**Hand-over: binocular compound microscope for teaching laboratories**

I visited a supplier to North American colleges. Their biology classes need an upright microscope with two eyepieces and its own light from below. They expect to take 4,000 a year at a middle price.

**It must work with**
- RMS objectives (20.32 x 0.706 thread, 45 mm from shoulder to specimen, 160 mm tube). We supply 4x, 10x and 40x; a fourth place stays free.
- The colleges' own 10x eyepieces, 23.2 mm with 25 mm sleeves.
- Slides of 76 x 26 x 1 mm with 0.17 mm cover slips.
- The 120 V, 30 W BA15d bulbs in their stores, and NEMA 5-15 sockets.

**In use**
- Students sit, and wet mounts must stay level. Neighbours share, so the eyepieces must turn toward the next seat.
- Eye spacings run from 58 to 72 mm, and eyes differ by up to 4 dioptres.
- Slides move at least 65 x 30 mm under control. Loading needs 15 mm of clearance below focus.
- Fine focus moves 0.5 mm a turn at most. Changing objectives should cost no more than two such turns.
- Nobody may be able to focus the 40x into a slide.
- A 5 N hand on the stage must not shift the focus. Students force the focus controls against their stops with 1 N m, and the slide's controls with 0.3 N m.
- Brightness is set by hand. Staff unplug the microscope and change bulbs; other mains wiring must then stay out of reach.
- Surfaces where hands rest stay below 50 °C. Rooms are at 10 to 40 °C, and everything is wiped with 70% ethanol.

**Storage:** bays 230 wide, 250 deep and 410 mm high, with eyepieces out and the slide centred. Mass is 5 kg at most.

**The maker** builds small instruments in light metal and plastics. It buys its glass finished, can't grind long hardened guideways, and has few fitters trained in optical alignment.

---

## What the classroom asks of the mechanism

The 40x sets the precision and the students set the loads. A coarse pinion of 4 mm pitch radius turns 1 N m into 250 N on its rack. A 5 N hand on the stage's front edge acts 150 mm ahead of the focus guide, a moment of 750 N mm. The 30 W lamp sits in the base, beside the hands.

## Choosing the layout

| Question | Chosen | Alternative, and why it loses |
|---|---|---|
| Seated viewing | Fixed arm; a roof prism inclines the view by 45° | A hinged arm tilts wet mounts. A straight tube ends at 246.5 + 160 = 406.5 mm, almost the whole bay, and students look straight down |
| What moves to focus | The stage | A moving head carries the eyepieces through the 19.7 mm stroke and puts the head's weight on the rack |
| Eye spacing | Two sliders, linked by a rocker | A folding head keeps the tube length constant, but its two prism housings must be aligned to a common hinge, which costs fitters' time |
| Fine focus | Planetary gears in one coarse knob | A second slide with a fine screw adds another guide that can tilt under the overhang |
| Guides | Milled dovetails with brass gibs | Ball guides need hardened, ground ways |
| Brightness | Phase-cut dimmer | A series resistor would itself give off up to 120² / (4 x 480 Ω) = 7.5 W, and needs its own cooling |

The sliders have a price. From 55 to 75 mm of spacing the light path grows by 10 mm. At 4x that moves the focus by about 10 / 4² = 0.6 mm; at 40x it hardly matters. The brief's widest spacing, 72 mm, makes the tube 160 + 15 / 2 = 167.5 mm: will the buyer accept that, or pay for a folding head?

## Focusing a 40x without breaking slides

The 16-tooth, module 0.5 pinion moves the stage 25.1 mm a turn, too coarse for the 40x. The fine shaft runs through it and drives a 10-tooth sun, a 70-tooth planet wheel, a 10-tooth planet pinion and a 90-tooth ring. The reduction is 1 + 7 x 9 = 64, so a fine turn moves the stage 0.39 mm.

A spring washer presses a keyed friction washer on the ring with 70 N. The ring stands still in fine focus and slips in coarse focus. With friction of 0.12 and mean radii of 12 and 10 mm on its two faces, it holds 0.12 x 70 x 22 = 185 N mm. A stage assembly taken as 1.5 kg, with the 5 N hand, asks for 20 N x 4 mm = 80 N mm.

The focus slide is 71 mm long and stays wholly inside its 104 mm guide. The hand's moment puts about 750 / 47 = 16 N on its ends.

A 1 mm slide is in focus with the stage's top 200.5 mm above the table. A limit screw stops the rack 0.2 mm above that; the 40x would touch the cover slip at 0.4 mm. The 40x also has a sprung tip with 2.5 mm of travel.

## Holding and moving the slide

A sprung finger pushes the slide into a fixed jaw on a cross bar. Concentric pinions above two stacked knobs move it 75 mm sideways and 40 mm to and fro. The jaw's top is 1.4 mm above the stage, 0.2 mm under the focused 40x.

The finger's pivot stands 16 mm behind the slide's back edge. At 9 mm the 40x would strike it as it swings in with the slide in its far corner (the last 10 mm sideways and 5 mm to and fro). Another 5 mm clear the 40x, and 2 mm are to spare.

The nosepiece turns on 80 loose balls, and a sprung ball finds each of its four places. It is tilted by 20°, so that the working objective stands upright.

## Two eyes, one image

The splitter sends half the light right and half left, 14 mm higher; a 14 mm glass block on the right prism evens the paths. The inclining prism is slid to the axis on a collimator and bonded; the side prisms, on seats with wide screw holes, are collimated last. Each slider moves 10 mm in a window of the face plate, held against it by leaf springs. The left eyepiece screws 3 mm each way: 3 / 25² x 1,000 = 4.8 dioptres. One thumbscrew frees the head to turn.

## Heat and mains in the base

Air enters through 14 slots in the bottom plate and leaves through a grille over the lamp holder. The hand rest is a 2.2 mm plastic shell with nearly 12 mm of air between it and the cast deck. The bulb comes out on a small door. A steel shield separates its bay from the board, switch and fuse.

## Materials and processes at 4,000 a year

This volume pays for casting dies and moulds. Sheet parts are laser-cut, which needs no stamping dies.

| Pieces | Material | Process | What it asks of the shape |
|---|---|---|---|
| Base, arm, head shell, stage, bracket, condenser carrier, sliders | Aluminium A380 | Die-cast, seats machined, painted | Draft; 0.4 mm of stock on seats |
| Focus guide, stage rails and bars, condenser slide | Aluminium 6063-T6 | Sawn profile, dovetails milled, anodised | Constant section |
| Gibs, focus rack, focus sleeve, stage pinions | Brass C360 | Sawn or turned; teeth cut | Run-out beside teeth |
| Turret, objective mounts and cells | Brass C360 | Turned, chromed | Thread reliefs |
| Tubes, dioptre parts, condenser and objective barrels | Aluminium 6061-T6 | Turned, anodised | Concentric bores and threads |
| Face plate | Aluminium 6061-T6 | Laser-cut, windows milled | Corner radii for the cutter |
| Focus pinion; fine shaft; X shaft | Steel C45; 42CrMo4; stainless 303 | Turned; gears hobbed | Necks below the tooth roots |
| Bottom plate; lamp door and shield | Steel DC01; galvanised DX51D | Laser-cut, bent | Inside radius of one thickness |
| Slide holder, finger | Stainless 304, 1.2 mm | Laser-cut; finger's tab bent | Flat parts |
| Knobs, hand rest | ABS | Moulded | Draft, hollow backs |
| Field-lens mount, grille, prism seats | PBT-GF30 V0 | Moulded | Draft; slides for the mount's grooves |
| Ring gear | Acetal | Moulded, bore reamed | Teeth open to one end |

Lenses, prisms, iris, bulb and holder, potentiometer, fuse holder, cord, balls, spring washers and screws are bought.

## Building it

1. Fit the hand rest, grille and field lens to the base.
2. Build the focus drive and nosepiece into the arm.
3. Build the stage with its focus guide, offer it up from the front and screw it from behind. Close the arm's back.
4. Screw the arm down from inside the base.
5. Bond the prisms, collimate the side prisms, close the head and clamp it on.
6. Wire the bottom plate, close the base, then fit the lamp door.

## Check against the brief

| Target | Verdict |
|---|---|
| RMS places, 45 mm | Met: four; 246.5 - 201.5 = 45 mm |
| 160 mm tube | **Missed at wide spacings:** 160 at a spacing of 57, 169 at 75 |
| Eyepieces | Met: 23.25 bore; 25.3 mm deep at the shallowest |
| Slides, bulb, plug | Met: jaw for 76 x 26 mm, BA15d holder, NEMA 5-15P |
| Level slide, turning eyepieces | Met: the stage only moves up and down; the head turns all round |
| Eye spacing; dioptres | Met: 55 to 75 mm; 4.8 |
| Slide travel | Met: 75 x 40 mm |
| Loading clearance | Met: 19.5 mm |
| Fine focus | Met: 0.39 mm a turn |
| Objective change | Met: up to 0.45 mm, 1.1 turns, with the 4x at a 55 mm spacing; the 40x clears the finger's pivot by 16 - 9 - 5 = 2 mm |
| 40x can't be focused into a slide | Met for 1 mm slides: it stops 0.2 mm short |
| Focus holds under a 5 N hand | Friction of 185 against 80 N mm; to be tested. Stage and arm also bend: by how much must be worked out, and they need stiffening if it exceeds the 40x's depth of focus, about 0.001 mm |
| 1 N m on focus knobs | Pinion teeth 250 / (10 x 0.5 x 0.295) = 170 MPa; whole drive to be tested |
| 0.3 N m on stage knobs | X pinion's teeth about 140 MPa; to be tested |
| Dimming; below 50 °C; ethanol on ABS and paint | To be tested; a 40 °C room leaves only 10 K for the 30 W lamp, so the base's heat flow must be worked out first |
| Wiring out of reach | **Missed:** board, switch and fuse are behind the shield, but the holder's insulated leads stay in the bay; to be tested with a test finger once they unplug with the door |
| Storage bay | Met: 207 x 227 x 370 mm at most, without the cord; it is fixed, and its stowing in the remaining 23 mm of depth is still to be laid out |
| 5 kg | Estimated at 4.5 kg; to be weighed |
| Middle price | Not costed: dies, pieces and the few trained fitters' time for collimating are to be priced before release |

I accept these weak spots:
- Slides thinner than about 0.8 mm need the limit screw backed out before the 40x can focus, and those under 0.95 mm before the 4x can at 75 mm of spacing. Until it is set back, 1 mm slides are unguarded.
- The holder's M2 screws have only 1.2 mm of thread, so they are tightened to 0.1 N m and locked.
- The fine gears can't take a hand's full force and rely on the ring slipping.

These must be put right before release:
- At the limit screw the tops of the jaw and the finger are level with the 40x's tip, so they can touch it. Both must be thinner where they pass under.
- The lamp door has no interlock, so the plug must be pulled; whoever forgets can touch 120 V in the empty holder. Both of the holder's leads must unplug as the door opens. The door slides 7.5 mm forward before it drops, and 16 mm lie between its leg and the shield. A mains connector has to be found that parts within that slide, fits that gap and keeps its live contacts out of a finger's reach.

Neither this connector nor a folding head is drawn yet. The buyer's answer on the tube, which may change the whole head, must also come before release.

design.py (build123d, millimetres) builds the pieces and their assembly, and ends with product, the parts list, where each made piece names the folder of its shop programs. Its other words: bodies: what moves as one, the first standing still; joins: how the copies of a body hold; joints: a tree, each at 0 in the pose drawn; stops: copies that meet at the end of a range; loops: pins that close a linkage; couples: gears, screws, belts and cables; followers: pushed along until they touch; springs: their two ends; cables: drawn only; order: each copy with the way it comes from, and how far; show: about six seconds of the product at work; along: threaded on before the wire is fixed; planet: wheels on a carrier; pushed: stays until it is moved on; carries: the load of its use; yearly: how many are made in a year; spec: the ratings, loads, sizes and flows of such a product. Part 1 of 4:

FILE: design.py
"""Binocular teaching microscope. The optical axis is x = y = 0; the user sits toward -y."""
import math
from functools import cache

from build123d import *


# Base
BASE_W, BASE_FRONT, BASE_BACK, BASE_R, BASE_Z, WALL = 180, -68.5, 146.8, 25, 3, 3
DECK_Z, DECK_KNEE, DECK_SLOPE, REST_H = 37, 78, 6, 14
PAD_W, PAD_FRONT, TUNNEL_Z, TUNNEL_FRONT, TUNNEL_SLOPE = 77, -50, 71.5, -32, 18
GRILLE_Y, GRILLE_W, GRILLE_L, MOUNT_W = 48, 51, 36, 56
PLATE_Z, SHEET, PANEL_Y, PANEL_W, PANEL_TOP, INLET_X, INLET_Z = 5, 1.5, 142, 80, 29, 20, 18
WHEEL_X, WHEEL_Y, WHEEL_Z, WHEEL_D, POT_X = -39.3, 99, 34.5, 50, -18
LAMP_Z, DOOR_FRONT, DOOR_BACK, DOOR_W, DOOR_LEG_W, DOOR_ROOF = 42, -33, 54, 68, 40, 24
SHIELD_X, SHIELD_Y, SHIELD_TOP, SHIELD_FRONT, SHIELD_FOOT = 25, 71.5, 60, (34, -14), 11
BOARD_AT, BOARD_W, BOARD_L = (54, 74, PLATE_Z + 8), 52, 60
# Arm
ARM_W, ARM_FRONT, ARM_BACK, ARM_FOOT, ARM_HEEL, ARM_THROAT, ARM_TOP = 62, 90, 145.5, 78, 250.5, 230, 290
WEB_Y, POCKET_TOP, BEVEL_X, BEVEL_Z, TILT, STOCK, FOOT_X = 109, 189.5, 16.5, 238.5, 20, 0.4, 15
TOP_SLOPE, BEVEL_SLOPE, UNDER_SLOPE, BEVEL_R, EDGE_R, HEAD_BOSS = 19.5, 19, 23, 8, 2.5, 66
NOSE_FRONT, NOSE_STEP, NOSE_R = -30, 11, 37.5  # of the pad that carries the nosepiece, from the turret's axis
PAD, LIMIT_Y = 0.5, 106
COVER_X, COVER_Z, BACK_T = 25, (83.5, 159, 235), 1.2
COVER_Y = ARM_BACK - BACK_T
# Focus drive: distances from the middle of the arm
FOCUS_Y, FOCUS_Z, SEAT, SLEEVE_END, HUB_FACE, COARSE_AT, COARSE_H, FINE_H = 121, 129.5, 30.2, 44.7, 54.6, 40, 25, 16
MODULE, PINION, FINE_MODULE, SUN, PLANET, SHIFT = 0.5, 16, 0.3, 10, 70, 0.4
RING, ORBIT, WAVE = 2 * SUN + PLANET, FINE_MODULE * (SUN + PLANET) / 2, 0.7
GUIDE_Y, GUIDE_Z, RACK_Z, LIFT = 97.7, (84, 188), (118, 175), (-13, 6.7)  # a 1 mm slide is in focus at 6.5, with the 4x at 6.65 at most; the 40x would touch it at 6.9
SLOT_Z = (RACK_Z[0] + LIFT[0], RACK_Z[1] + LIFT[1] + 1.3)  # the limit screw stands 1.3 into the slot
# Stage: heights from its top face
STAGE_Z, STAGE_W, STAGE_FRONT, STAGE_BACK, STAGE_T, BOSS_H = 194, 118, -52, 72.5, 9.5, 13
BRACKET_W, BRACKET_FRONT, BRACKET_STEP, BRACKET_LOW = 48, 39.7, -68, -84
RAIL_X, RAIL_Z, Y_PINION, KNOBS_X, KNOBS_Y, KNOBS_LOW, CARRIAGE_X = 67.3, -9, 24, 74, 62, -56, 82
BAR_Y, BAR_Z, BAR_X, BRIDGE_X, BRIDGE_TOP, STOP_X, STOP_Y = 52, 5.2, (-34, 114.5), (-15, 101), 12, 68, 20
X_TRAVEL, Y_TRAVEL, FINGER_AT, FINGER_SWING, TAB_WAY, TAB_RISE = (-37, 38), (-25, 15), (-64, 43), 30, 210, 25
COIL_R, WIRE, COILS, COIL_Z = 6.5, 1, 3, 5
CONDENSER_Y, CONDENSER_Z, CONDENSER_PINION, CONDENSER_LIFT, RING_TOP, CARRIER_Y, IRIS_Z = 59, -55.5, 20, (-5, 7), -26, 36.7, -45
FOCUS_WAY, CONDENSER_WAY, Y_WAY, X_WAY, PLAY, LAND = (24, 5), (18, 4), (9, 3.5), (6.6, 3.3), 0.04, 0.6
GIB, GIB_ROOM, GIB_EDGE, DIMPLE = 2, 2.15, 0.4, 0.65  # focus and stage run on greased brass gibs, set without play and locked
# Nosepiece and objectives. RMS thread 20.32 x 0.706; 45 from shoulder to specimen
RMS, RMS_PITCH, SHOULDER_Z, PLACE_R, PLACE_DROP, TURRET_D, NOSE_T = 20.32, 0.706, 246.5, 22.5, 19, 72, 4
DETENT_R, BALL, NOTCH, KNURL_H, BARREL_D, CELL_THREAD = 28.5, 4, 3.6, 6, 22.5, 19
RACE_D, RACE_FLOOR, RACE_BALL, RACE_BALLS = 70, -4.3, 2.5, 80  # the turret runs on a full ring of loose balls
# Head: z of its own frame runs along the eyepiece tubes. The bore is 23.2 F8, for 23.2 eyepieces
HEAD_Z, HEAD_LOW, HEAD_BACK, HEAD_W, HEAD_H, FLANGE_W, FACE, FACE_T, SLIDER_T = 310, 292.5, 31, 105, 50, 126, 38, 4, 6
HEAD_CHAMFER, CHIN_R, FACE_CLIP, SKIRT_T, SKIRT_GAP = 7, 11, (5.5, 9), 1.5, 0.2
EYE_X, EYE_TRAVEL, EYEPIECE, TUBE_THREAD, BLOCK, PIN_AT, CLAMP_WAY, SOCKET_DEPTH = 31.5, (-4, 6), 23.25, 27, 32, (9, -14), 35, 5
RING_NECK, CLAMP_DROP = 19.3, 2.7
PRISM, SPLIT = 18, 14  # with these BaK4 prisms the tube length is 160 at an eye spacing of 57

XY, YZ, XZ = Plane.XY, Plane.YZ, Plane.XZ
UP, DOWN, RIGHT, LEFT, BACK, FRONT = (0, 0, 1), (0, 0, -1), (1, 0, 0), (-1, 0, 0), (0, 1, 0), (0, -1, 0)
CUT, KEEP, SIDES = Mode.SUBTRACT, Mode.INTERSECT, (-1, 1)
PITCH = {1.6: 0.35, 2: 0.4, 2.5: 0.45, 3: 0.5, 4: 0.7}


def tan(angle):
    return math.tan(math.radians(angle))


def polar(r, angle):
    return r * math.cos(math.radians(angle)), r * math.sin(math.radians(angle))


def facing(at, way, x=None):
    return Location(Plane(origin=at, z_dir=way, x_dir=x))


APEX = PLACE_R / tan(TILT) - PLACE_DROP  # where the turret's axis meets the optical axis
NOSE = Pos(0, 0, SHOULDER_Z + math.hypot(PLACE_R, APEX + PLACE_DROP)) * Rot(-TILT, 0, 0) * Pos(0, 0, -APEX)
PLACES = [Rot(0, 0, 90 * k) * Pos(0, PLACE_R, -PLACE_DROP) * Rot(TILT, 0, 0) for k in range(4)]
HEAD, STAGE, FOCUS = Pos(0, 0, HEAD_Z) * Rot(45, 0, 0), Pos(0, 0, STAGE_Z), (0, FOCUS_Y, FOCUS_Z)


def spot(frame, *at):
    return tuple((frame * Pos(*at)).position)


def way(frame, *along):
    return tuple(Vector(spot(frame, *along)) - frame.position)


# ---------------------------------------------------------------- features

def outline(points):
    """A polygon; a third number rounds that corner."""
    turn = sum(a[0] * b[1] - b[0] * a[1] for a, b in zip(points, [*points[1:], points[0]]))
    with BuildSketch() as sketch:
        Polygon(*[p[:2] for p in (points if turn > 0 else points[::-1])], align=None)
        for x, y, r in [p for p in points if len(p) > 2 and p[2]]:
            fillet(sketch.vertices().sort_by_distance((x, y, 0))[0], r)
    return sketch.face()


def rect(x0, x1, y0, y1, r=0):
    return [(x0, y0, r), (x1, y0, r), (x1, y1, r), (x0, y1, r)]


def square(width, r=0):
    return rect(-width / 2, width / 2, -width / 2, width / 2, r)


def both(half):
    """The right half of an outline, and its mirror image."""
    return half + [(-p[0], *p[1:]) for p in half[::-1]]


def slab(shape, start, end, plane=XY, draft=0, mode=Mode.ADD):
    """Extrudes an outline between two heights over a plane; draft narrows it toward the end."""
    face = plane.offset(start) * (outline(shape) if isinstance(shape, list) else shape)
    return extrude(face if end > start else -face, abs(end - start), taper=draft, mode=mode)


def post(d, start, end, at=(0, 0), plane=XY, draft=0, mode=Mode.ADD):
    """A round boss or hole, d across at its start."""
    way_in = plane.z_dir if end > start else -plane.z_dir
    base, length = Plane(origin=plane.from_local_coords((*at, start)), z_dir=way_in), abs(end - start)
    add(Solid.make_cone(d / 2, d / 2 - length * tan(draft), length, base) if draft else Solid.make_cylinder(d / 2, length, base), mode=mode)


def spin(profile, mode=Mode.ADD):
    return revolve(XZ * outline(profile), Axis.Z, mode=mode)


def steps(z, *lengths):
    """Radii along a shaft from z upward: each length is (d, end), or (d, d at the end, end) for a cone."""
    points = []
    for *d, end in lengths:
        points += [p for p in [(d[0] / 2, z), (d[-1] / 2, end)] if p not in points[-1:]]
        z = end
    return points


def broken(line, side, edge=0.25):
    """Breaks the square corners that a tool reaches from an end; side is 1 outside and -1 in a bore."""
    line = [(line[0][0] - side, line[0][1]), *line, (line[-1][0] - side, line[-1][1])]
    points = []
    for k, (a, (r, z), b) in enumerate(zip(line, line[1:], line[2:]), 1):
        for face, land, rest, sense in ((a, b, line[:k], 1), (b, a, line[k + 1:], -1)):
            if face[1] == z and land[0] == r and side * (r - face[0]) > 0.45 and abs(land[1] - z) > 0.9 and all(side * (r - p[0]) > 0 for p in rest) and (side > 0 or len(rest) == 1):
                points += [(r - side * edge, z), (r, z + sense * edge)][::sense]
                break
        else:
            points.append((r, z))
    return points


def turned(outer, inner=None):
    inner = broken(inner, -1) if inner else [(0, outer[0][1]), (0, outer[-1][1])]
    return spin(broken(outer, 1) + inner[::-1])


def flutes(count, depth, start, end):
    """Vee grooves round a grip, between two points (r, z) of its surface."""
    run = Vector(end[0] - start[0], 0, end[1] - start[1])
    vee = outline([(-depth, 0), (0.05, -depth - 0.05), (0.05, depth + 0.05)]).moved(Pos(start[0], 0, start[1]))
    with PolarLocations(0, count):
        add(Solid.extrude(vee, run), mode=CUT)


def toothed(module, teeth, shift=0.0, thin=0.04, tip=1.0, root=1.25):
    """An involute wheel's face, with a tooth on +x."""
    pitch, base = module * teeth / 2, module * teeth / 2 * math.cos(math.radians(20))
    involute = lambda r: math.degrees(math.sqrt(max(r * r / base ** 2 - 1, 0)) - math.acos(min(base / r, 1)))
    half = lambda r: math.degrees((module * (math.pi / 2 + 2 * shift * tan(20)) - thin) / 2 / pitch) + involute(pitch) - involute(r)
    low, high = pitch + module * (shift - root), pitch + module * (shift + tip)
    radii, edges = [max(low, base), (max(low, base) + high) / 2, high], []
    for middle in [360 * k / teeth for k in range(teeth)]:
        rising, falling = [[polar(r, middle + side * half(r)) for r in radii] for side in SIDES]
        feet = [polar(low, middle + a) for a in (-half(low), half(low), 180 / teeth, 360 / teeth - half(low))]
        edges += [Edge.make_three_point_arc(*p) for p in (rising, (rising[2], polar(high, middle), falling[2]), falling[::-1], feet[1:])]
        edges += [Edge.make_line(feet[0], rising[0]), Edge.make_line(falling[0], feet[1])] if low < base else []
    return Face(Wire(edges))


def tip_d(module, teeth, shift=0.0):
    return round(module * (teeth + 2 + 2 * shift), 2)


def hob(gear):
    face, (module, teeth, start, end, shift) = toothed(gear[0], gear[1], gear[4], tip=1.02), gear
    add(Solid.make_cylinder(tip_d(module, teeth, shift) / 2 + 1, end - start, XY.offset(start)).cut(Solid.extrude(face.moved(Pos(0, 0, start - 1)), (0, 0, end - start + 2))), mode=CUT)


def rack(teeth):
    """Gaps of a rack: a point of the pitch line with a gap on it, the rack's way, the teeth's way, first and last gap."""
    at, along, up, first, last = teeth
    plane, half = Plane(origin=at, x_dir=along, z_dir=Vector(along).cross(Vector(up))), MODULE * math.pi / 4 + 0.02
    gap = plane.offset(-30) * outline(both([(half + h * tan(20), h) for h in (-1.25 * MODULE, 1.1 * MODULE)]))
    with Locations([Vector(along) * k * math.pi * MODULE for k in range(first, last + 1)]):
        add(Solid.extrude(gap, plane.z_dir * 60), mode=CUT)


def tongue(guide, stock=0.0):
    """A male dovetail as (across, up) from its shoulder."""
    neck, depth = guide[0] / 2, guide[1]
    land = neck + (depth - LAND) / tan(60)
    return both([(neck + stock, 0), (land, depth - LAND - stock * tan(60)), (land, depth + stock)])


def groove(guide, stock=0.0, gibbed=True):
    """The female dovetail for it, with room for a gib on its first flank or else with play; its face stands 0.3 off the shoulder."""
    play, room = (0, GIB_ROOM) if gibbed else (PLAY, 0)
    neck, depth = guide[0] / 2 + play / math.sin(math.radians(60)), guide[1] + play - stock
    land = neck + (0.3 + LAND) / tan(60)
    return [(a + room * (a > 0), b) for a, b in both([(land, 0.3), (land, 0.3 + LAND + stock * tan(60)), (neck - stock + depth / tan(60), depth)])]


def gib_section(guide):
    low, high = GIB_EDGE, guide[1] - 0.1
    return [(guide[0] / 2 + up / tan(60) + off, up) for off, up in ((0, low), (GIB, low), (GIB, high), (0, high))]


def dimples(guide, stations):
    """Drill points in a gib's back, in which the tips of its M2 set screws centre."""
    across, up = [(low + high) / 2 for low, high in zip(*gib_section(guide)[1:3])]
    return [hole((across + DIMPLE, up, along), LEFT, 2.1, 2 * DIMPLE) for along in stations]


def gib(guide, span, stations):
    with BuildPart() as p:
        slab(gib_section(guide), *span)
        drill(dimples(guide, stations))
    return p.part


def gib_holes(frame, guide, stations, face):
    """Tapped holes to the dimples, from a face of the guide."""
    return [tapped(spot(frame, face, *h["at"][1:]), way(frame, *LEFT), 2, face - h["at"][0] + DIMPLE) for h in dimples(guide, stations)]


def gib_screws(frame, guide, stations, length):
    return [frame * place for place in seats(dimples(guide, stations), length - 2 * DIMPLE - 0.17)]


def double_d(d, flats):
    return Face(Wire.make_circle(d / 2)) & outline(rect(-flats / 2, flats / 2, -d, d))


def hole(at, along, d, depth, **more):
    return {"at": tuple(at), "along": tuple(along), "d": d, "depth": depth, **more}


def tapped(at, along, size, length, **more):
    """A hole for a screw that goes in by length."""
    pitch = more.get("pitch") or PITCH[size]
    return hole(at, along, round(size - pitch, 2), round(length + 4 * pitch + 0.1, 2), tap=size, tap_depth=round(length + 2 * pitch, 2), **more)


def drill(holes):
    tools = []
    for h in holes:
        r, depth, thread, sink = h.get("ream", h["d"]) / 2, h["depth"], h.get("tap", 0) / 2, h.get("countersink", 0) / 2
        mouth = [(sink, 0.5), (sink, 0), (thread or r, (thread or r) - sink)] if sink else [(thread or r, 0.5)]
        threaded = [(thread, -h["tap_depth"]), (r, -h["tap_depth"])] if thread else []
        profile = [(0, 0.5), *mouth, *threaded, (r, -depth), (0, -depth - r / tan(h.get("angle", 118) / 2))]
        tools.append(Solid.revolve(XZ * outline(profile), 360, Axis.Z).moved(facing(h["at"], -Vector(h["along"]))))
    add(tools, mode=CUT)


def drilled(blank, holes):
    with BuildPart() as p:
        add(blank)
        drill(holes)
    return p.part


def seats(holes, grip):
    """Where the screws of these holes bear."""
    return [facing(Vector(h["at"]) - Vector(h["along"]) * grip, -Vector(h["along"])) for h in holes]


def elbow(leg, rise, t, angle=90):
    """Side view of a bend of radius t: a flat leg on y = 0 ends at x = 0, and the other leg is rise long."""
    corner = lambda r, off: (r * tan(angle / 2), off, r)
    end = lambda r: tuple(Vector(0, 2 * t) + Vector(polar(r, angle - 90)) + Vector(polar(rise, angle)))[:2]
    return [(-leg, 0), corner(2 * t, 0), end(2 * t), end(t), corner(t, t), (-leg, t)]


# ---------------------------------------------------------------- base

def deck_z(y):
    return DECK_Z - max(DECK_KNEE - y, 0) * tan(DECK_SLOPE)


def deck(rise):
    return [(-95, -10), (170, -10), (170, DECK_Z + rise), (DECK_KNEE, DECK_Z + rise, 60), (-95, deck_z(-95) + rise)]


def plan(inset):
    return rect(inset - BASE_W / 2, BASE_W / 2 - inset, BASE_FRONT + inset, BASE_BACK - inset, BASE_R - inset)


def pad(inset):
    return rect(inset - PAD_W / 2, PAD_W / 2 - inset, PAD_FRONT + inset, 180, 14 - inset)


@cache
def tunnel(inset):
    top, seat, front = TUNNEL_Z - inset, ARM_FOOT - inset, TUNNEL_FRONT + inset * 1.05
    section = both([(ARM_W / 2 - inset + 63 * tan(3.5), 15), (ARM_W / 2 - inset - 2 * tan(3.5), 80)])
    with BuildPart() as p:
        slab([(front - 56.5 * tan(TUNNEL_SLOPE), 15), (170, 15), (170, seat), (ARM_FRONT - 3, seat, 5), (GRILLE_Y + 22, top, 12), (front + inset * tan(-TUNNEL_SLOPE), top)], -50, 50, YZ)
        slab(section, -170, 70, XZ, mode=KEEP)
        fillet([e for e in p.edges() if e.center().Y < -30 and abs(e.center().X) > 20 and 20 < e.center().Z < 60], 8 - inset)
        if not inset:
            fillet([e for e in p.edges() if e.bounding_box().min.Z > 70 and e.center().Y < 160 and (abs(e.center().X) > 20 or e.center().Y < 0)], 3)
            slab(outline(section) & outline(rect(-50, 50, 60, seat)), -ARM_FRONT, -170, XZ)
    return p.part


@cache
def base_mass(inset):
    """The outside of the base, or the room that lies inset within it."""
    with BuildPart() as p:
        slab(pad(inset), 15, 60, draft=1)
        slab(deck(REST_H - inset), -50, 50, YZ, mode=KEEP)
        add(tunnel(inset))
        if not inset:
            fillet([e for e in p.edges() if abs(e.center().Z - deck_z(e.center().Y) - REST_H) < 0.3 and e.center().Y < 160 and tunnel(0).distance_to(e @ 0.5) < 0.01], 3.5)
        slab(deck(-inset), -100, 100, YZ)
        slab(plan(inset), BASE_Z, 90, draft=1, mode=KEEP)
    return p.part


PLATE_BOSSES = [(x * 74, y) for x in SIDES for y in (-48, 125)]
REST_BOSSES = [(x * 62, y) for x in SIDES for y in (-30, 110)]
FOOT_HOLES = [tapped((x * FOOT_X, y, ARM_FOOT), UP, 4, 9) for x in SIDES for y in (114, 131)]
PLATE_HOLES = [tapped((*at, PLATE_Z + SHEET), UP, 3, 6.5) for at in PLATE_BOSSES]
REST_HOLES = [hole((x, y, deck_z(y) - 5), UP, 3.4, 7) for x, y in REST_BOSSES]
MOUNT_HOLES = [hole((side * 21.5, side * 21.5, TUNNEL_Z - WALL), UP, 3.4, 5) for side in SIDES]
EARTH_HOLE = tapped((-52, 55, 22), UP, 4, 6.7)
BASE_HOLES = [*PLATE_HOLES, *REST_HOLES, *MOUNT_HOLES, EARTH_HOLE, *[hole((*h["at"][:2], ARM_FOOT), DOWN, 4.5, 5) for h in FOOT_HOLES]]


def base_openings():
    """For the rear panel, the thumbwheel and its hub."""
    with BuildPart() as p:
        slab(both([(37.5, 0), (36.5, PANEL_TOP - 2, 1.5)]), -PANEL_Y + 2, -150, XZ)
        slab(rect(WHEEL_X - 9.5, -PAD_W / 2 - 0.1, WHEEL_Y - 27, WHEEL_Y + 27, 1.5), DECK_Z - 5, DECK_Z + 1, draft=2)
        slab([(WHEEL_Y - 8.5, 30), (WHEEL_Y + 8.5, 30), (WHEEL_Y + 7, WHEEL_Z + 8, 4), (WHEEL_Y - 7, WHEEL_Z + 8, 4)], -40, -33, YZ)
    return p.part


def base_casting():
    with BuildPart() as p:
        add(base_mass(0))
        add(base_mass(WALL), mode=CUT)
        for x, y in PLATE_BOSSES:
            post(8.5, deck_z(y) - 1.5, PLATE_Z + SHEET, (x, y), draft=1.5)
        for x, y in REST_BOSSES:
            post(9, deck_z(y) - 1.5, deck_z(y) - 5, (x, y), draft=5)
        x, y, z = EARTH_HOLE["at"]
        post(9.5, deck_z(y) - 1.5, z, (x, y), draft=1.5)
        post(46, TUNNEL_Z + 1, TUNNEL_Z - 4, draft=2, mode=CUT)
        slab(rect(-GRILLE_W / 2 - 0.2, GRILLE_W / 2 + 0.2, GRILLE_Y - GRILLE_L / 2 - 0.2, GRILLE_Y + GRILLE_L / 2 + 0.2, 1.7), TUNNEL_Z + 1, TUNNEL_Z - 1.5, draft=2, mode=CUT)
        slab(rect(2 - GRILLE_W / 2, GRILLE_W / 2 - 2, GRILLE_Y - GRILLE_L / 2 + 2, GRILLE_Y + GRILLE_L / 2 - 2, 1.5), TUNNEL_Z, TUNNEL_Z - 4, draft=2, mode=CUT)
        add(base_openings(), mode=CUT)
    return p.part


def make_base():
    return drilled(base_casting(), BASE_HOLES)


@cache
def rest_mass(inset):
    with BuildPart() as p:
        slab(plan(inset), BASE_Z, 90, draft=1)
        slab(deck(REST_H - inset), -100, 100, YZ, mode=KEEP)
        fillet([e for e in p.edges() if e.bounding_box().min.Z > 25 and (abs(e.center().X) > 60 or abs(e.center().Y - DECK_KNEE) > 20)], 9 - inset)
    return p.part


def rest_openings():
    """For the deck below, the base's pad and the thumbwheel."""
    with BuildPart() as p:
        slab(deck(0), -120, 120, YZ)
        slab(pad(-0.3), 15, 60, draft=0.6)
        slab(rect(WHEEL_X - 9, -30, WHEEL_Y - 22.5, WHEEL_Y + 22.5, 1.5), 30, 60, draft=0.5)
    return p.part


def make_hand_rest():
    with BuildPart() as p:
        add(rest_mass(0))
        add(rest_mass(2.2), mode=CUT)
        for x, y in REST_BOSSES:
            post(6.4, deck_z(y) + REST_H - 1, deck_z(y) - 1, (x, y), draft=1)
            post(2.4, deck_z(y) - 1, deck_z(y) + REST_H - 2.2, (x, y), draft=0.5, mode=CUT)
        add(rest_openings(), mode=CUT)
    return p.part


def make_grille():
    with BuildPart() as p:
        slab(rect(-GRILLE_W / 2, GRILLE_W / 2, -GRILLE_L / 2, GRILLE_L / 2, 1.5), 0, 1.5)
        for k in range(-2, 3):
            slab(rect(-22.5, 22.5, 6.2 * k - 1.4, 6.2 * k + 1.4, 0.5), -1, 2, mode=CUT)
    return p.part


FIN_Z, MOUNT_H, LENS_LEDGE = (4, 9.5), 15.5, 9


def make_field_mount():
    with BuildPart() as p:
        slab(square(MOUNT_W, 6), 0, MOUNT_H, draft=1)
        fillet(p.edges().group_by(Axis.Z)[-1], 1)
        for z in FIN_Z:
            slab(outline(square(60)) - outline(square(MOUNT_W - 3.4, 4.5)), z, z + 2, mode=CUT)
        slab(square(MOUNT_W - 7.6, 3), 0, MOUNT_H - 2.5, draft=1, mode=CUT)
        for h in MOUNT_HOLES:
            post(6.8, MOUNT_H - 2, 0, h["at"][:2], draft=1)
            post(2.4, 0, MOUNT_H - 2.5, h["at"][:2], draft=0.5, mode=CUT)
        post(47, MOUNT_H, MOUNT_H + 8.5, draft=1)
        post(43, MOUNT_H - 1, LENS_LEDGE - 1.5, draft=1)
        spin([(0, 0), (17.5, 0), (17.5, LENS_LEDGE), (19.3, LENS_LEDGE), (19.5, MOUNT_H + 5.5), (21.8, MOUNT_H + 5.5), (21.9, 25), (0, 25)], CUT)
        slab(both([(11, MOUNT_H + 5.5), (13, 25)]), -30, 30, XZ, mode=CUT)
    return p.part


NAME_PLATE = rect(-17.5, 17.5, -5.5, 5.5, 1)


def make_name_plate():
    with BuildPart() as p:
        slab(NAME_PLATE, 0, 1)
    return p.part


WHEEL_SCREW = tapped((0, 5.5, -7), FRONT, 3, 4)


def thumbwheel_moulding():
    with BuildPart() as p:
        post(WHEEL_D, 0, 8, draft=1)
        flutes(48, 0.9, (WHEEL_D / 2 + 0.02, -1), (WHEEL_D / 2 - 0.16, 9))
        post(WHEEL_D - 5.5, 0, 6, draft=1, mode=CUT)
        post(10.5, 6, -11, draft=1)
        fillet(p.edges().filter_by_position(Axis.Z, 5.9, 6.1), 1)
        slab(outline(rect(-4, 4, -4, 1.68)) & Face(Wire.make_circle(3.18)), -11, 5, draft=0.55, mode=CUT)
    return p.part


def make_thumbwheel():
    return drilled(thumbwheel_moulding(), [WHEEL_SCREW])


CLINCH = 4.2  # hole for self-clinching M3 nuts and standoffs
DOOR_HOLES = [hole((x * 29, 12, PLATE_Z), UP, CLINCH, 3) for x in SIDES]
BRACKET_FEET = [hole((POT_X + 11, WHEEL_Y + y * 6, PLATE_Z + SHEET), DOWN, CLINCH, 3) for y in SIDES]
SHIELD_FEET = [hole((x * 15, SHIELD_Y + 8.5, PLATE_Z + SHEET), DOWN, CLINCH, 3) for x in SIDES]
STANDOFFS = [(BOARD_AT[0] + x * (BOARD_W / 2 - 4.5), BOARD_AT[1] + y * (BOARD_L / 2 - 4.5)) for x in SIDES for y in SIDES]
# Earth studs: one for the cord alone, one for the wires to base and door, one on the door
EARTHS = [hole(at, UP, 4, 3) for at in ((-38, 131, PLATE_Z), (-38, 64, PLATE_Z), (-13, 36, PLATE_Z - SHEET))]
STUD_HOLES = [*[hole((*at, PLATE_Z), UP, CLINCH, 3) for at in STANDOFFS], *EARTHS[:2]]
INLETS, INLET_FLATS = {INLET_X: 12.2, -INLET_X: 12.7}, 11.2  # double-D holes keep fuse holder and cord bush from turning
DOOR_FLAT = both([(DOOR_W / 2, DOOR_FRONT, 3), (DOOR_W / 2, DOOR_BACK - 6, 2), (DOOR_LEG_W / 2, DOOR_BACK - 6)])
POT_FLAT, POT_LEG, DOOR_LEG = 16, WHEEL_Z + 3, LAMP_Z + 8


def bottom_flat(length=0.0):
    """The bottom plate's face, with length of the rear panel laid flat."""
    bend = PANEL_Y - 2 * SHEET
    with BuildSketch() as s:
        add(outline(rect(WALL + 0.6 - BASE_W / 2, BASE_W / 2 - WALL - 0.6, BASE_FRONT + WALL + 0.6, bend - 2, 22)))
        add(outline(rect(-PANEL_W / 2, PANEL_W / 2, bend - 3, bend + length)))
        add(outline(rect(-DOOR_LEG_W / 2 - 0.4, DOOR_LEG_W / 2 + 0.4, DOOR_FRONT + 6, DOOR_BACK + 0.2, 0.5)), mode=CUT)
        with Locations(PLATE_BOSSES):
            Circle(1.7, mode=CUT)
        with Locations((-55, 5), (55, 5)), GridLocations(0, 7, 1, 7):
            SlotOverall(30, 3, mode=CUT)
    return s.face()


def make_bottom_plate():
    with BuildPart() as p:
        slab(bottom_flat(), PLATE_Z, PLATE_Z + SHEET)
        slab(elbow(1, PANEL_TOP - PLATE_Z - 2 * SHEET, SHEET), -PANEL_W / 2, PANEL_W / 2, YZ.shift_origin((0, PANEL_Y - 2 * SHEET, PLATE_Z)))
        for x, d in INLETS.items():
            slab(Pos(x, INLET_Z) * double_d(d, INLET_FLATS), -PANEL_Y - 1, 2 - PANEL_Y, XZ, mode=CUT)
        drill(DOOR_HOLES + BRACKET_FEET + SHIELD_FEET + STUD_HOLES)
    return p.part


HOLDER_HOLES = [hole((x * 15.5, DOOR_BACK - SHEET, LAMP_Z), BACK, CLINCH, 3) for x in SIDES]
EARTH_EYE, POT_LUG = (-6, 14), 7.8
DOOR_EYES = {(0, LAMP_Z): 14, EARTH_EYE: 5}  # for the holder's boss and the earth wire's grommet
SHIELD_LOW, SHIELD_EYE = PLATE_Z + 3 * SHEET, (-10, 22)


def make_lamp_door():  # its roof keeps drips from the grille off the lamp holder
    with BuildPart() as p:
        bend, half, low = DOOR_BACK - 2 * SHEET, DOOR_LEG_W / 2, PLATE_Z - SHEET
        slab(DOOR_FLAT, low, PLATE_Z)
        slab(elbow(4, DOOR_LEG, SHEET), -half, half, YZ.shift_origin((0, bend, low)))
        slab([(bend + y, low + DOOR_LEG + 4 * SHEET - z, *r) for y, z, *r in elbow(DOOR_ROOF, 1, SHEET)], -half, half, YZ)
        for h in DOOR_HOLES:
            post(3.4, 0, 6, h["at"][:2], mode=CUT)
        for at, d in DOOR_EYES.items():
            post(d, -DOOR_BACK - 1, 2 - DOOR_BACK, at, XZ, mode=CUT)
        drill(HOLDER_HOLES + EARTHS[2:])
    return p.part


def make_lamp_shield():  # walls the lamp and the grille off from the mains wiring, also when the door is out
    with BuildPart() as p:
        bend = SHIELD_X - 2 * SHEET
        for side, front in zip(SIDES, SHIELD_FRONT):
            slab([(side * (bend + x), SHIELD_Y - y, *r) for x, y, *r in elbow(bend, SHIELD_Y - 2 * SHEET - front, SHEET)], SHIELD_LOW, SHIELD_TOP)
        slab([(SHIELD_Y + SHEET - y, PLATE_Z + SHEET + z, *r) for y, z, *r in elbow(SHIELD_FOOT, 1, SHEET)], 2 - bend, bend - 2, YZ)
        slab(Pos(SHIELD_EYE) * double_d(INLETS[-INLET_X], INLET_FLATS), -SHIELD_Y - 1, 2 - SHIELD_Y, XZ, mode=CUT)
        for h in SHIELD_FEET:
            post(3.4, 0, 9, h["at"][:2], mode=CUT)
    return p.part


def make_pot_bracket():
    with BuildPart() as p:
        slab(elbow(POT_FLAT, POT_LEG, SHEET), -11, 11, XZ)
        for y in (-6, 6):
            post(3.4, -1, 3, (SHEET - 11, y), mode=CUT)
        for d, drop in ((7.2, 0), (3, POT_LUG)):
            post(d, 0, 4, (0, WHEEL_Z - PLATE_Z - SHEET - drop), YZ, mode=CUT)
    return p.part


WIRE_PADS = {"J1": [(-20, 8), (-20, 17)], "J2": [(-20, -1), (-20, -10)], "RV1": [(6, 24), (12, 24)]}  # mains, lamp, potentiometer


def make_dimmer_board():
    with BuildPart() as p:
        slab(rect(-BOARD_W / 2, BOARD_W / 2, -BOARD_L / 2, BOARD_L / 2), 0, 1.6)
        for x, y in STANDOFFS:
            post(3.2, -1, 2, (x - BOARD_AT[0], y - BOARD_AT[1]), mode=CUT)
    return p.part


# ---------------------------------------------------------------- arm

def rising(y, z, slope, to):
    """The point at y = to of a line that rises toward the front."""
    return to, z + (y - to) * tan(slope)


def bevel(inset):
    """Cuts the limb's two upper corners."""
    x, z = BEVEL_X - inset * 0.4, BEVEL_Z - inset * 0.4
    for side in SIDES:
        corner = [(side * (x - 14.5), ARM_HEEL - inset + 12), (side * (ARM_W / 2 - inset + 14.5), z - 12), (side * 60, 290)]
        run = Vector(0, *polar(-1, -BEVEL_SLOPE))
        add(Solid.extrude((XZ.offset(-ARM_BACK) * outline(corner)).moved(Pos(run * -10)), run * 220), mode=CUT)


def arm_half(y):
    return ARM_W / 2 - (ARM_BACK - y) * tan(0.6)


def nose_arc(inset):
    return Face(Wire.make_circle(NOSE_R - inset)).moved(Pos(0, NOSE_FRONT + NOSE_R))


def tapering(frame, near, far):
    """A rib between two outlines, each (y, points) across the frame."""
    return Solid.make_loft([(frame * (XZ.offset(-y) * outline(points))).outer_wire() for y, points in (near, far)], True)


@cache
def arm_room():
    """The hollow that the rear die forms, with ribs for the cover's screws and the detent."""
    floor = [spot(NOSE, 0, *at)[1:] for at in ((112, -1.2), (NOSE_STEP, 4.2), (-22, 4.8))]
    top, web, front, roof = ARM_HEEL - 2.3, WEB_Y + WALL, ARM_FRONT + WALL, ARM_TOP - SOCKET_DEPTH - 1.5
    with BuildPart() as p:
        slab([rising(ARM_BACK, ARM_FOOT + 2.6, 21, 150), rising(ARM_BACK, ARM_FOOT + 2.6, 21, web), rising(WEB_Y, POCKET_TOP + 3.6, 21, web), rising(WEB_Y, POCKET_TOP + 3.6, 21, front),
              (front, floor[0][1]), *floor[1:], rising(-23.5, roof, 19, floor[-1][0]), (-23.5, roof), (ARM_BACK - (roof - top) / tan(19.3), roof), rising(ARM_BACK, top, 19.3, 150)], -40, 40, YZ)
        slab(both([(ARM_W / 2 - 2.5 + 5 * tan(0.8), 150.5), (ARM_W / 2 - 2.5 - 185 * tan(0.8), -39.5)]), 60, 300, mode=KEEP)
        slab(outline(rect(-40, 40, -60, -13)) - nose_arc(2.5), -15, 40, Plane(NOSE), mode=CUT)
        bevel(2.4)
        for side in SIDES:
            for z, below, above in zip(COVER_Z, (9, 3.6, 3.6), (2, 2, 16)):
                ends = [(y, rect(*sorted((side * (COVER_X - 2 - grow), side * 35)), z + rise - below - grow, z + rise + above + grow))
                        for y, grow, rise in ((COVER_Y, 0, 0), (COVER_Y - 180, 2, 180 * tan(TILT)))]
                add(tapering(Pos(), *ends), mode=CUT)
        add(tapering(NOSE, *[(y, rect(-3.2 - grow, 3.2 + grow, -3, 8.4 + grow)) for y, grow in ((DETENT_R + 3.6, 0), (-30, 0.7))]), mode=CUT)
    return p.part


def key_way():
    """A notch in the shelf, through which a key reaches the limit screw from behind the back cover."""
    with BuildPart() as p:
        slab([rising(WEB_Y, POCKET_TOP + rise, 21, y) for y, rise in ((LIMIT_Y - 3, 0), (WEB_Y + 6, -1), (WEB_Y + 6, 6), (LIMIT_Y - 3, 6))], -5, 5, YZ)
        slab(both([(3.8, LIMIT_Y - 3), (4.2, WEB_Y + 6)]), POCKET_TOP - 5, POCKET_TOP + 10, mode=KEEP)
    return p.part


def arm_mass():
    sides, top, foot, end = both([(arm_half(y), y) for y in (ARM_BACK, -60)]), ARM_TOP + STOCK, ARM_FOOT - STOCK, -8
    with BuildPart() as nose:
        slab([spot(NOSE, 0, *at)[1:] for at in ((NOSE_STEP, -STOCK), (NOSE_STEP + 2, 28), (-40, 28), (-40, -STOCK))], -40, 40, YZ)
        slab(nose_arc(0), -1, 30, Plane(NOSE), mode=KEEP)
        post(HEAD_BOSS, ARM_TOP - 10, top, draft=2)
        slab(sides, foot, top, mode=KEEP)
        fillet([e for e in nose.edges() if e.center().Z > ARM_TOP and e.center().Y < -30], 3)
        slab(rect(-13, 13, 0, DETENT_R + 5, 8), 3, -STOCK, Plane(NOSE), draft=3)  # closes the light path over the nose plate
    with BuildPart() as p:
        slab([(ARM_BACK, foot), (ARM_BACK, ARM_HEEL), rising(ARM_BACK, ARM_HEEL, TOP_SLOPE, end), rising(ARM_FRONT, ARM_THROAT, UNDER_SLOPE, end), (ARM_FRONT, ARM_THROAT, 2), (ARM_FRONT, foot)], -40, 40, YZ)
        slab(sides, foot, 320, mode=KEEP)
        fillet([e for e in p.edges() if abs(e.center().X) > 25 and 0 < e.center().Y < ARM_FRONT + 1 and e.center().Z < 260], EDGE_R)
        bevel(0)
        fillet([e for e in p.edges() if e.length > 150 and e.center().Z > ARM_HEEL], BEVEL_R)
        split(bisect_by=XY.offset(top), keep=Keep.BOTTOM)
        add(nose.part)
    return p.part


@cache
def arm_casting():
    with BuildPart() as p:
        add(arm_mass())
        add(arm_room(), mode=CUT)
        pocket = [(80, 70), (WEB_Y + PAD, 70), *[rising(WEB_Y, POCKET_TOP, 21, y) for y in (WEB_Y + PAD, 80)]]
        sill = [(100, 70), rising(ARM_BACK - 3.5, ARM_FOOT, 21, 160), rising(ARM_BACK - 3.5, ARM_FOOT, 21, 100)]
        window = [rising(WEB_Y, z, slope, y) for z, slope, ys in ((SLOT_Z[0] - 1, 17, (108, 113)), (SLOT_Z[1] + 2, 23, (113, 108))) for y in ys]
        ribs = [(-25, -FOOT_X - 3), (3 - FOOT_X, FOOT_X - 3), (FOOT_X + 3, 25)]
        for shape, (left, right) in ((pocket, (-25, 25)), (window, (-7, 7)), *[(sill, span) for span in ribs]):
            plan_view = [(x + side * (WEB_Y - y) * tan(1.2), y) for x, side, ys in ((left, -1, (70, 170)), (right, 1, (170, 70))) for y in ys]
            add(Solid.extrude(YZ.offset(-40) * outline(shape), (80, 0, 0)) & Solid.extrude(outline(plan_view), (0, 0, 220)), mode=CUT)
        add(key_way(), mode=CUT)
        for h in GUIDE_HOLES:
            post(9, -WEB_Y - PAD, STOCK - WEB_Y, h["at"][::2], XZ, draft=25)
    return p.part


GUIDE_HOLES = [tapped((x * 20, WEB_Y, z), FRONT, 3, 7) for x in SIDES for z in (110, 181)]  # on four milled pads
SLEEVE_KEY = tapped((-14, WEB_Y + PAD, FOCUS_Z), BACK, 3, WALL - PAD)  # its set screw stands in a dimple of the focus sleeve
COVER_HOLES = [tapped((x * COVER_X, COVER_Y, z), FRONT, 2, 3) for x in SIDES for z in COVER_Z]
GUIDE_PADS = [hole(Vector(h["at"]) - (0, STOCK, 0), BACK, 9, STOCK, angle=180) for h in GUIDE_HOLES]
NOSE_SCREWS = [(-20, 6), (20, 6), (0, -20)]
NOSE_HOLES = [tapped(spot(NOSE, *at, 0), way(NOSE, *UP), 3, 4) for at in NOSE_SCREWS]
CLAMP_OUT = (*polar(1, CLAMP_WAY), 0)
ARM_HOLES = [*FOOT_HOLES, *COVER_HOLES, SLEEVE_KEY, *[hole(h["at"], BACK, 3.4, WALL + 1.2) for h in GUIDE_HOLES],
             tapped((*polar(38, CLAMP_WAY), ARM_TOP - CLAMP_DROP), -Vector(CLAMP_OUT), 3, 13)]
SPOT_FACES = [hole((x * ARM_W / 2, FOCUS_Y, FOCUS_Z), (-x, 0, 0), 22, round(ARM_W / 2 - SEAT, 2), angle=180) for x in SIDES]
SLEEVE_HOLE, LIGHT_HOLE = hole((-SEAT, FOCUS_Y, FOCUS_Z), RIGHT, 13.75, ARM_W + 3, ream=14), hole((0, 0, ARM_TOP - SOCKET_DEPTH), DOWN, 18, 24)
DETENT_HOLE = hole(spot(NOSE, 0, DETENT_R, 0), way(NOSE, *UP), 4.1, 7, angle=180)
SOCKET_R, SOCKET_OFF = RING_NECK + PLAY + SOCKET_DEPTH / tan(60), 2.9


def make_arm():
    with BuildPart() as p:
        add(arm_casting())
        slab(square(400), ARM_FOOT, ARM_TOP, mode=KEEP)
        post(TURRET_D + 2, 0, -2, plane=Plane(NOSE), mode=CUT)
        spin([(0, ARM_TOP), (RING_NECK + PLAY, ARM_TOP), (SOCKET_R, ARM_TOP - SOCKET_DEPTH), (0, ARM_TOP - SOCKET_DEPTH)], CUT)
        post(45, ARM_TOP + 1, ARM_TOP - SOCKET_DEPTH, polar(SOCKET_OFF, CLAMP_WAY), mode=CUT)
        drill([*GUIDE_PADS, *ARM_HOLES, *SPOT_FACES, SLEEVE_HOLE, LIGHT_HOLE, DETENT_HOLE, *NOSE_HOLES])
    return p.part


def back_cover_flat():
    with BuildSketch() as s:
        add(outline(both([(28.1, ARM_FOOT + 3.3, 1), (28.1, BEVEL_Z - 1.4, 2), (BEVEL_X - 1.3, ARM_HEEL - 2.8, 2)])))
        with Locations([(x * COVER_X, z) for x in SIDES for z in COVER_Z]):
            Circle(1.1, mode=CUT)
        with Locations([(0, z) for z in (104.5, 120.5, 209, 225.5)]):
            Circle(2.8, mode=CUT)
    return s.face()


def make_back_cover():
    with BuildPart() as p:
        slab(back_cover_flat(), 0, BACK_T)
    return p.part


# ---------------------------------------------------------------- focus drive; own z runs out to the left

# Gears: module, teeth, from, to, profile shift
FOCUS_GEAR, SUN_GEAR = (MODULE, PINION, -5, 5, 0), (FINE_MODULE, SUN, HUB_FACE, HUB_FACE + 3, SHIFT)
PLANET_GEAR, WHEEL_GEAR = (FINE_MODULE, SUN, 45.3, HUB_FACE - 5.1, SHIFT), (FINE_MODULE, PLANET, 0, 2, -SHIFT)
WASHER_AT, RING_AT, FINE_AT, FLAT, WINDOW = COARSE_AT + 0.2, COARSE_AT + 1.2, COARSE_AT + COARSE_H + WAVE, 7, 2.7
COLLAR_AT, FLAT_END, TIGHTEN = SEAT + 1.5, RING_AT + 0.5, 0.3  # the friction washer bears on the ring gear, short of the flat's end
KEY_DIMPLE, FINE_END = hole((7, 0, -SLEEVE_KEY["at"][0]), LEFT, 3.1, 1.2, angle=180), FINE_AT + 12


def make_focus_sleeve():
    with BuildPart() as p:
        turned(steps(-SLEEVE_END, (14, -31.5), (12.6, -30), (13.98, SEAT), (16, FLAT_END), (16.96, RING_AT + 2), (22, SLEEVE_END)), steps(-SLEEVE_END, (10, SLEEVE_END)))
        slab(rect(WINDOW, 10, -10, 10), -6, 6, mode=CUT)
        slab(rect(FLAT, 10, -10, 10), SEAT - 1, FLAT_END, mode=CUT)
        drill([KEY_DIMPLE])
    return p.part


def make_focus_pinion():
    with BuildPart() as p:
        end = SLEEVE_END + 0.1
        turned(steps(-HUB_FACE, (8.03, -end), (9.96, -30), (9.4, -12), (6.7, -5), (tip_d(MODULE, PINION), 5), (6.7, 12), (9.4, 30), (9.96, end), (8.03, HUB_FACE)), steps(-HUB_FACE, (4, HUB_FACE)))
        hob(FOCUS_GEAR)
    return p.part


FINE_SCREWS = [tapped((0, 0, side * FINE_END), (0, 0, -side), 2, 4) for side in SIDES]


def make_fine_shaft():  # its knurled ends are thinner than the bores that they pass
    with BuildPart() as p:
        step = FINE_AT - 0.6
        turned(steps(-FINE_END, (3.6, -FINE_AT), (3.6, 3.9, -step), (3.9, HUB_FACE - 5.5), (2.4, HUB_FACE), (tip_d(FINE_MODULE, SUN, SHIFT), HUB_FACE + 3), (2.4, HUB_FACE + 8.5), (3.9, step), (3.9, 3.6, FINE_AT), (3.6, FINE_END)))
        hob(SUN_GEAR)
        drill(FINE_SCREWS)
    return p.part


def make_tension_ring():
    with BuildPart() as p:
        turned(steps(COLLAR_AT, (52.5, WASHER_AT - WAVE)), steps(COLLAR_AT, (16, WASHER_AT - WAVE)))
    return p.part


NUT_LOCK = tapped((0, 15, WASHER_AT - WAVE), DOWN, 3, WASHER_AT - WAVE - COLLAR_AT)  # its set screw bites into the arm
NUT_HOLES = [NUT_LOCK, *[hole((x * 20, 0, WASHER_AT - WAVE), DOWN, 4, 4) for x in SIDES]]  # for a pin spanner


def make_sleeve_nut():
    with BuildPart() as p:
        turned(steps(SEAT, (21, COLLAR_AT), (52.5, WASHER_AT - WAVE)), steps(SEAT, (14, WASHER_AT - WAVE)))
        drill(NUT_HOLES)
    return p.part


def friction_washer_flat():
    return Face(Wire.make_circle(15.5)) - (Face(Wire.make_circle(8.1)) & outline(rect(-10, FLAT + 0.1, -10, 10)))


def make_friction_washer():
    with BuildPart() as p:
        slab(friction_washer_flat(), 0, 1)
    return p.part


RING_BORE = hole((0, 0, 0), UP, 16.75, 3.5, ream=17)


def ring_gear_moulding():
    with BuildPart() as p:
        post(33, 0, 8, draft=1)
        post(16, 0, 2, mode=CUT)
        post(25, 2, 4, mode=CUT)
        slab(toothed(FINE_MODULE, RING, SHIFT, -0.06, 1.3, 0.8), 3.9, 8, mode=CUT)
    return p.part


def make_ring_gear():
    return drilled(ring_gear_moulding(), [RING_BORE])


HUB_SCREWS = [tapped((*polar(14, a), HUB_FACE), DOWN, 2.5, 5) for a in (90, 180, 270)]
HUB_HOLES = [*HUB_SCREWS, hole((ORBIT, 0, HUB_FACE), DOWN, 2.35, 7, ream=2.5)]


def make_knob_hub():
    with BuildPart() as p:
        turned(steps(SLEEVE_END + 0.1, (14, HUB_FACE - 5), (35, HUB_FACE)), steps(SLEEVE_END + 0.1, (8, HUB_FACE)))
        drill(HUB_HOLES)
    return p.part


def make_planet_pinion():
    with BuildPart() as p:
        turned(steps(PLANET_GEAR[2], (tip_d(FINE_MODULE, SUN, SHIFT), PLANET_GEAR[3]), (2.47, HUB_FACE + 0.2), (2.02, HUB_FACE + 3.7)))
        hob(PLANET_GEAR)
    return p.part


def make_planet_wheel():
    with BuildPart() as p:
        turned(steps(0, (tip_d(FINE_MODULE, PLANET, -SHIFT), 2), (6, 3.5)), steps(0, (2, 3.5)))
        hob(WHEEL_GEAR)
    return p.part


WELL, FINE_BEARING = HUB_FACE - COARSE_AT, hole((0, 0, COARSE_H), DOWN, 4, 4)


def coarse_knob_moulding():
    with BuildPart() as p:
        spin([(25.2, 0), (27.5, 0), (27.1, COARSE_H - 2, 0.8), (21, COARSE_H), (1.7, COARSE_H), (1.7, COARSE_H - 2.2), (20.7, COARSE_H - 2.2, 2), (24.8, COARSE_H - 3.7, 1.2)])
        flutes(54, 0.8, (27.36, 8), (27.06, COARSE_H))
        for h in HUB_SCREWS:
            post(8.8, COARSE_H - 1, WELL, h["at"][:2], draft=1)
            post(5.7, COARSE_H, WELL + 2, h["at"][:2], draft=1, mode=CUT)
            post(2.8, WELL, WELL + 2, h["at"][:2], mode=CUT)
        fillet([e for e in p.edges().filter_by(GeomType.CIRCLE) if 4 < e.radius < 5 and e.center().Z > WELL + 1], 1)
    return p.part


def make_coarse_knob():
    return drilled(coarse_knob_moulding(), [FINE_BEARING])


# A screw draws the knob down on the shaft's end, which sets its drag washer
FINE_FLOOR, KNOB_WEB, INTO_POINT = FINE_END - FINE_AT, 2.2, 0.14  # the chamfered end sinks so far into the drill's point
FINE_SEAT = hole((0, 0, 0), UP, 3.55, FINE_FLOOR - INTO_POINT)


def screw_seat(top, floor):
    """The middle of a knob's section, from its face down to the end of its shaft."""
    return [(2.4, top), (2.25, floor + KNOB_WEB), (1.15, floor + KNOB_WEB), (1.1, floor)]


def fine_knob_moulding():
    with BuildPart() as p:
        spin([(18, 0), (20, 0), (19.75, FINE_H - 2.5), (17.5, FINE_H), (15.4, FINE_H), (15.2, FINE_H - 0.4), (14.8, FINE_H - 0.4), (14.6, FINE_H),
              *screw_seat(FINE_H, FINE_FLOOR), (1.45, FINE_FLOOR), (1.6, 0), (3.8, 0), (4, FINE_H - 2.2, 1), (16.6, FINE_H - 2.2, 1), (17.75, FINE_H - 3.5, 1)])
        flutes(72, 0.5, (19.95, 3), (19.7, FINE_H))
    return p.part


def make_fine_knob():
    return drilled(fine_knob_moulding(), [FINE_SEAT])


RACK_BACK, PITCH_R = GUIDE_Y + FOCUS_WAY[1], MODULE * PINION / 2
RACK_SCREWS = [tapped((0, RACK_BACK, z - STAGE_Z), FRONT, 3, 6) for z in (153, 169)]
RACK_TOP = FOCUS_Y - PITCH_R + MODULE
RACK_HOLES = [hole((0, RACK_TOP, STAGE_Z + h["at"][2]), FRONT, 3.4, 16, countersink=7) for h in RACK_SCREWS]
FOCUS_RACK = ((0, FOCUS_Y - PITCH_R, FOCUS_Z), UP, BACK, -7, 10)
GUIDE_SLOT = rect(-7.6, 7.6, *SLOT_Z, 2.6)
LIMIT_SCREW = tapped((0, LIMIT_Y, GUIDE_Z[1]), DOWN, 3, GUIDE_Z[1] - SLOT_Z[1])  # it stops the rack before the 40x meets the slide; thread-locked
FOCUS_GIB = (Pos(0, GUIDE_Y, 0), FOCUS_WAY, (94, 122, 146, 172))
GUIDE_TAPS = [*GUIDE_HOLES, LIMIT_SCREW, *gib_holes(*FOCUS_GIB, 24)]

RACK_W, SHIM = 10, 0.5  # the shim is picked from 0.2 to 0.8 to set the mesh
RACK_SECTION = rect(-RACK_W / 2, RACK_W / 2, RACK_BACK + SHIM, RACK_TOP)


def focus_guide_section(stock=0.0):
    return [(-24, GUIDE_Y + 0.3), (-24, WEB_Y), (24, WEB_Y), (24, GUIDE_Y + 0.3), *[(a, GUIDE_Y + b) for a, b in groove(FOCUS_WAY, stock)]]


def make_focus_guide():
    with BuildPart() as p:
        slab(focus_guide_section(), *GUIDE_Z)
        slab(GUIDE_SLOT, -100, -110, XZ, mode=CUT)
        drill(GUIDE_TAPS)
    return p.part


def make_focus_gib():
    return gib(FOCUS_WAY, GUIDE_Z, FOCUS_GIB[2])


def make_focus_rack():
    with BuildPart() as p:
        slab(RACK_SECTION, *RACK_Z)
        drill(RACK_HOLES)
        rack(FOCUS_RACK)
    return p.part


def shim_flat():
    return outline(rect(-RACK_W / 2, RACK_W / 2, RACK_Z[0] + 1, RACK_Z[1] - 1, 1)) - [Face(Wire.make_circle(1.7)).moved(Pos(0, h["at"][2])) for h in RACK_HOLES]


def make_rack_shim():
    with BuildPart() as p:
        slab(shim_flat(), 0, SHIM)
    return p.part


# ---------------------------------------------------------------- stage; own z = 0 on its top face

PORTS = [(x * dx, y) for x in SIDES for dx, y in ((30, 47.4), (18.5, 83))]
STAGE_SCREWS = [tapped((*at, -BOSS_H), UP, 4, 8.2) for at in PORTS]
RAIL_SCREWS = [tapped((52, y, -STAGE_T), UP, 3, 5) for y in (-32, 12, 56)]
RIB_W, RIB_TOP = 8, CONDENSER_Y - MODULE * (CONDENSER_PINION / 2 - 1)
SHELF_Z, SPINE_X, BEARING_X = -BOSS_H - 4, 8.5, (-22, 16)
SHELF_SPOTS = [hole((*at, SHELF_Z - 1), UP, 9, 1, angle=180) for at in PORTS]
CONDENSER_STOP = tapped((SPINE_X, 50.6, -30), LEFT, 3, 4.5)  # its screw runs in a slot of the condenser slide
BRACKET_HOLES = [*RACK_SCREWS, CONDENSER_STOP, *[hole((*at, -BOSS_H), DOWN, 4.5, 6) for at in PORTS]]
PINION_BORES = [hole((BEARING_X[0], CONDENSER_Y, CONDENSER_Z), RIGHT, d - 0.2, depth, ream=d) for d, depth in ((12, 28.5), (6, 40))]


@cache
def bracket_casting():
    """A shelf for the stage; from it hang the condenser's guide with the pinion's bearing, and the focus slide; a web ties them."""
    top, front, half, land = 2 * STOCK - BOSS_H, BRACKET_FRONT + 0.3, BRACKET_W / 2, tongue(FOCUS_WAY)[1][0]
    shelf, ears, guide, spine = [rect(front - 4, back, low, top) for back, low in ((GUIDE_Y, SHELF_Z - 0.8), (54, SHELF_Z - 0.8), (47, BRACKET_STEP), (58.5, BRACKET_STEP))]
    flange, slide = [rect(GUIDE_Y - 2.5, back, BRACKET_LOW, top) for back in (GUIDE_Y + 2 * STOCK, RACK_BACK + 1.5 * STOCK)]
    bearing = [(50.5, BRACKET_STEP, 1.5), (67.5, BRACKET_STEP, 1.5), (67.5, -50, 2), (64, -46.5, 2), (54, -46.5, 2), (50.5, -50, 2)]
    web = [(55, SHELF_Z), (96, SHELF_Z), (96, BRACKET_LOW + 8), (84, -49, 8), (55, -49)]
    with BuildPart() as p:
        for side in SIDES:
            for shape, reach in ((shelf, half), (ears, 36), (guide, 22), (spine, SPINE_X), (bearing, SPINE_X if side > 0 else -BEARING_X[0]), (web, 2), (flange, half), (slide, land)):
                slab(shape, 0, side * reach, YZ, draft=0.8)
        post(14, 0, BEARING_X[1], (CONDENSER_Y, CONDENSER_Z), YZ, draft=1)
        split(bisect_by=XZ.offset(-front), keep=Keep.BOTTOM)
        fillet([e for e in p.edges() if abs(e.center().X) > 35 and e.length < 6], 4)
        (mouth, _), _, (_, depth) = groove(CONDENSER_WAY, STOCK, False)[:3]
        slab(both([(mouth + 0.05, front - 1), (mouth - 0.15, BRACKET_FRONT + depth), (RIB_W / 2 + 0.9, BRACKET_FRONT + depth), (RIB_W / 2 + 0.4, RIB_TOP + 0.6, 0.6)]), BRACKET_LOW, 0, mode=CUT)
        for d, end in zip((11.3, 5.3), BEARING_X):
            post(d, end, 3, (CONDENSER_Y, CONDENSER_Z), YZ, draft=1, mode=CUT)
    return p.part
